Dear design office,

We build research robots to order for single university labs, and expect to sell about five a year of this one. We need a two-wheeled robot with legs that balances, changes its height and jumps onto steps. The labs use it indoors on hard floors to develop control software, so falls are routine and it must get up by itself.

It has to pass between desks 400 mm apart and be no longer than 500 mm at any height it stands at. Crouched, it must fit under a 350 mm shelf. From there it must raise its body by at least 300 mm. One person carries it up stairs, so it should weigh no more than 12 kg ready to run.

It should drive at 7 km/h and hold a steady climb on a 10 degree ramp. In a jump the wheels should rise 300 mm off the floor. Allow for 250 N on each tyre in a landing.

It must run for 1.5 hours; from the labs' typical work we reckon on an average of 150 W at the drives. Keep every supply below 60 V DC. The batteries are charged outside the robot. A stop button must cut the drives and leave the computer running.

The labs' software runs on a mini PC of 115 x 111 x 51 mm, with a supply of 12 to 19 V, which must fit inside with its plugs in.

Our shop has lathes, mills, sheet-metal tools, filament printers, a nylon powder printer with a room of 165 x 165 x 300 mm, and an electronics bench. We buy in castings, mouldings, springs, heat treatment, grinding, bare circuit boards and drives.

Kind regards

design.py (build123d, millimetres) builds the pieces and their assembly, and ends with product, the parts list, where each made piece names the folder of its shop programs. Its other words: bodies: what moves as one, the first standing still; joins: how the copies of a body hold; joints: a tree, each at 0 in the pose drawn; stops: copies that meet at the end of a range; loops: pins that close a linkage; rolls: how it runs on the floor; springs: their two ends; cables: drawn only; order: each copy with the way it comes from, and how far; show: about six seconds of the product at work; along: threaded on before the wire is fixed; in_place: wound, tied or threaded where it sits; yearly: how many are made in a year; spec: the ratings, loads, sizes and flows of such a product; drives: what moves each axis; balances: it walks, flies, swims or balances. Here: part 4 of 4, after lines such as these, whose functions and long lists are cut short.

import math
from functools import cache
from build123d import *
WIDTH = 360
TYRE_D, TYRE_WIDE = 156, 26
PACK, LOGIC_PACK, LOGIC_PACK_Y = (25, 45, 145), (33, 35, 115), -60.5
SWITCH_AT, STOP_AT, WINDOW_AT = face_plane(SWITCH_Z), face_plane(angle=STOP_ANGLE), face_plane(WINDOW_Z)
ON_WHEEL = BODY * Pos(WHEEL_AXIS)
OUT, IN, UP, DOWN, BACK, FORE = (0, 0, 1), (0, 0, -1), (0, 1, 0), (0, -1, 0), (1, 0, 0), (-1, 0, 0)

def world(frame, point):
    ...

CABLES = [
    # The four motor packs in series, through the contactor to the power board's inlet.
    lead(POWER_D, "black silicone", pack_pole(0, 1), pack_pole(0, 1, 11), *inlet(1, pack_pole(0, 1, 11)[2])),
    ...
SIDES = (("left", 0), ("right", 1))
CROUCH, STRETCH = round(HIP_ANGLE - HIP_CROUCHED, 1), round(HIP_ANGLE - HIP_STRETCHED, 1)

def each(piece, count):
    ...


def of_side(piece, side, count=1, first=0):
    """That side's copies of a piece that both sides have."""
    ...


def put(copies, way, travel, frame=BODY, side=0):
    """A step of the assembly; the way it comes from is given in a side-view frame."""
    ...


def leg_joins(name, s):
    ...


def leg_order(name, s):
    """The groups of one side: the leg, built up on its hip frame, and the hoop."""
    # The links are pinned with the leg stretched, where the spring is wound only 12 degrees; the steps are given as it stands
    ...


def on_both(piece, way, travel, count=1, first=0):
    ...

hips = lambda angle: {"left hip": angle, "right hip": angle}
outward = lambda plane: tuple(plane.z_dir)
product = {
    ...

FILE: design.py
    "joins": [
        *leg_joins(*SIDES[0]), *leg_joins(*SIDES[1]),
        ["Hip axle-1", "Trunk frame-1", "press"], ["Radio receiver-1", "Trunk frame-1", "glue"], *[[copy, "Trunk frame-1", "glue"] for copy in each("Battery pad", 3)],
        *[[copy, "Trunk frame-1", "press"] for copy in [*each("Board insert", 7), *each("Inertial unit insert", 2), *each("Contactor insert", 2)]],  # melted in
        *[[copy, "Adapter tray-1", "tie"] for copy in each("Cable tie", 10)[8:]],
        *[["Battery strap-1", copy, "tie"] for copy in ["Trunk frame-1", *each("Motor battery", 4)]],  # drawn tight and closed on itself
        *[["Computer battery strap-1", copy, "tie"] for copy in ["Trunk frame-1", "Computer battery-1"]],
    ],
    # Supply rails
    #   44.4 V (50.4 V full), 3.4 A on average, 15 A lasting, 30 A in a jump: four 3S packs in series, the contactor, then XT60 inlet, 30 A fuse and four P-channel MOSFETs on the power board.
    #     Two channels cut all four drives, and either is enough. The MOSFETs open within a millisecond: main switch, stop button, the radio receiver's first contact and the microcontroller's run signal lie in their enable line.
    #     The contactor follows 10 ms later: the second poles of both switches, the receiver's second contact and the microcontroller's arm signal lie in its coil's circuit. At each start the microcontroller
    #     gives each signal alone for a second, and goes on only if the rail stays dead. The MOSFETs stay off for half a second after the contactor closes on a dead rail,
    #     even if their enable line is already closed, and then ramp the rail up. A brake chopper with a time-lag fuse of its own holds the rail under 54 V.
    #   14.8 V, 1.35 A on average, 2.3 A at most: the fused 4S pack, by an XT30 inlet and the main switch's second pole to the contactor's coil, the radio receiver and the mini PC (and its fan), which boots
    #     when it gets power and keeps running when the drives are stopped. The microcontroller measures both packs, and the robot sits down before either is empty.
    #   5 V, 0.3 A in all: the PC's three USB ports, to the two CAN adapters and the microcontroller. 3.3 V, 60 mA: the sensor shield's regulator, to the inertial unit.
    #   No cell's tap is wired into the robot. All five packs unplug and slide out behind the left side shell, and are charged outside; their balance plugs stay capped, and fit no socket here.
    # Loads
    #   Hip actuators: own driver and encoders, no brake; supply by a 16 AWG pair with XT30 plug through the duct under the packs; CAN from the right adapter, right to left.
    #   Wheel motors, 4.3 A lasting and 15 A at their peak torque: wheel controller, fed by a 16 AWG pair with XT30 plug; three phases of 1 mm2 in the 6 cable along the leg;
    #     CAN from the left adapter, left to right.
    #   Wheel encoders and Hall sensors: 5 V and inputs of the wheel controller; the screened 4 cable along the leg, with a lead on to the Hall board.
    #   Distance sensors: 5 V, I2C and an enable line each from a latching 5-way socket on the shield; the screened 3 cable along the leg.
    #   Inertial unit: 3.3 V, SPI and its ready line from the shield's latching 7-way socket. Run, arm and both packs' voltages: a latching 6-way socket on shield and power board.
    #   Contactor's coil, 0.15 A, radio receiver, 0.05 A, and voltage display: each from its header on the power board.
    "cables": CABLES,
    "order": [
        *leg_order(*SIDES[0]), *leg_order(*SIDES[1]),
        {"group": "face", "steps": [
            {"put": ["Face panel-1"]}, *on_both("Panel insert", OUT, 8, 2),
            put("Voltage display-1", outward(-WINDOW_AT), 10), put(each("Display screw", 2), outward(-WINDOW_AT), 10),
            put("Main switch-1", outward(SWITCH_AT), 36), put("Switch nut-1", outward(-SWITCH_AT), 30),
            put("Stop button-1", outward(STOP_AT), 36), put("Switch nut-2", outward(-STOP_AT), 30)]},
        {"group": "cover", "steps": [{"put": ["Top cover-1"]}, *on_both("Panel insert", OUT, 8, 2, 2)]},
        {"group": "tray", "steps": [{"put": ["Adapter tray-1"]}, put(each("CAN adapter", 2), UP, 25)]},
        {"put": ["Trunk frame-1"]},
        put("Hip axle-1", OUT, 90), *on_both("Frame insert", OUT, 15, 3), put(each("Floor insert", 2), DOWN, 10), put(each("Battery pad", 3), OUT, 85),
        put(each("Board insert", 4), FORE, 8), put(each("Board insert", 7)[4:] + each("Contactor insert", 2), UP, 8), put(each("Inertial unit insert", 2), IN, 8),
        put("Inertial unit-1", IN, 70), put(each("Inertial unit screw, thread lock", 2), IN, 14),
        put("Microcontroller board-1", UP, 30), put(each("Shield spacer", 3), UP, 15), put("Sensor shield-1", UP, 15), put(each("Shield screw, thread lock", 3), UP, 25),
        put("Contactor-1", UP, 40), put(each("Contactor screw, thread lock", 2), UP, 30), put("Radio receiver-1", UP, 40),
        put("@left leg", OUT, 60), put("@right leg", IN, 60),
        *on_both("Frame washer", OUT, 45, 3), *on_both("Frame screw, thread lock", OUT, 60, 3), put(each("Floor screw, thread lock", 2), DOWN, 15),
        {"put": each("Cable tie", 8), "in_place": "tied"},
        put("Mini PC-1", UP, 70), put(each("PC screw, thread lock", 4), DOWN, 120),
        put("@tray", UP, 40), put(each("Tray screw, thread lock", 2), UP, 15),
        put("Power board-1", FORE, 30), put(each("Board screw, thread lock", 4), FORE, 10),
        *[{"put": of_side("Wheel controller", s), "path": [[10 - 20 * s, 0, 0], [0, 0, 70]]} for _, s in SIDES], *on_both("Controller screw, thread lock", OUT, 70, 4),
        {"put": each("Cable tie", 10)[8:], "in_place": "tied"},
        *[{"put": [f"@{name} hoop"], "path": [[0, 0, 10], [100 - 200 * s, 0, 0]]} for name, s in SIDES], put(each("Hoop washer", 4), DOWN, 12), put(each("Hoop screw, thread lock", 4), DOWN, 25),
        put("@face", outward(SWITCH_AT), 70), put("@cover", UP, 100), *on_both("Panel screw", OUT, 15, 4),
        {"put": ["Motor battery-2"], "path": [[0, -PACK[0], 0], [150, 0, 0]]},
        *[put(f"Motor battery-{k}", OUT, 150) for k in (1, 3, 4)],
        put("Computer battery-1", OUT, 150),
        {"put": ["Battery strap-1", "Computer battery strap-1"], "in_place": "tied"},
        put("Left side shell-1", OUT, 80), put("Right side shell-1", IN, 80), *on_both("Shell screw", OUT, 30, 4),
    ],
    "show": [
        {"move": {"roll": 300}, "seconds": 1.2},
        {"move": {**hips(CROUCH), "roll": 450}, "seconds": 1.2},
        {"move": {**hips(STRETCH), "roll": 550}, "seconds": 0.6},
        {"move": {**hips(CROUCH * 0.7), "roll": 650}, "seconds": 0.8},
        {"move": {**hips(0), "roll": 750}, "seconds": 0.8},
        {"move": {"roll": 0}, "seconds": 1.6},
    ],
    "spec": {
        "size": [WIDTH, None, None], "grams": 11300, "volts": 44.4, "watts": 150, "run_hours": 1.5,
        # In a jump the hip's peak torque and the spring press each tyre on the floor with up to 200 N; 250 N allows for the shock of landing.
        "loads": [{"joint": "left hip", "newton_metres": 40}, {"joint": "left wheel", "newton_metres": 3.5},
                  {"on": "Tyre-1", "newtons": 250, "way": [0, 0, 1], "at": world(ON_WHEEL, (0, -TYRE_D / 2, (WIDTH - TYRE_WIDE) / 2))}],
    },
}
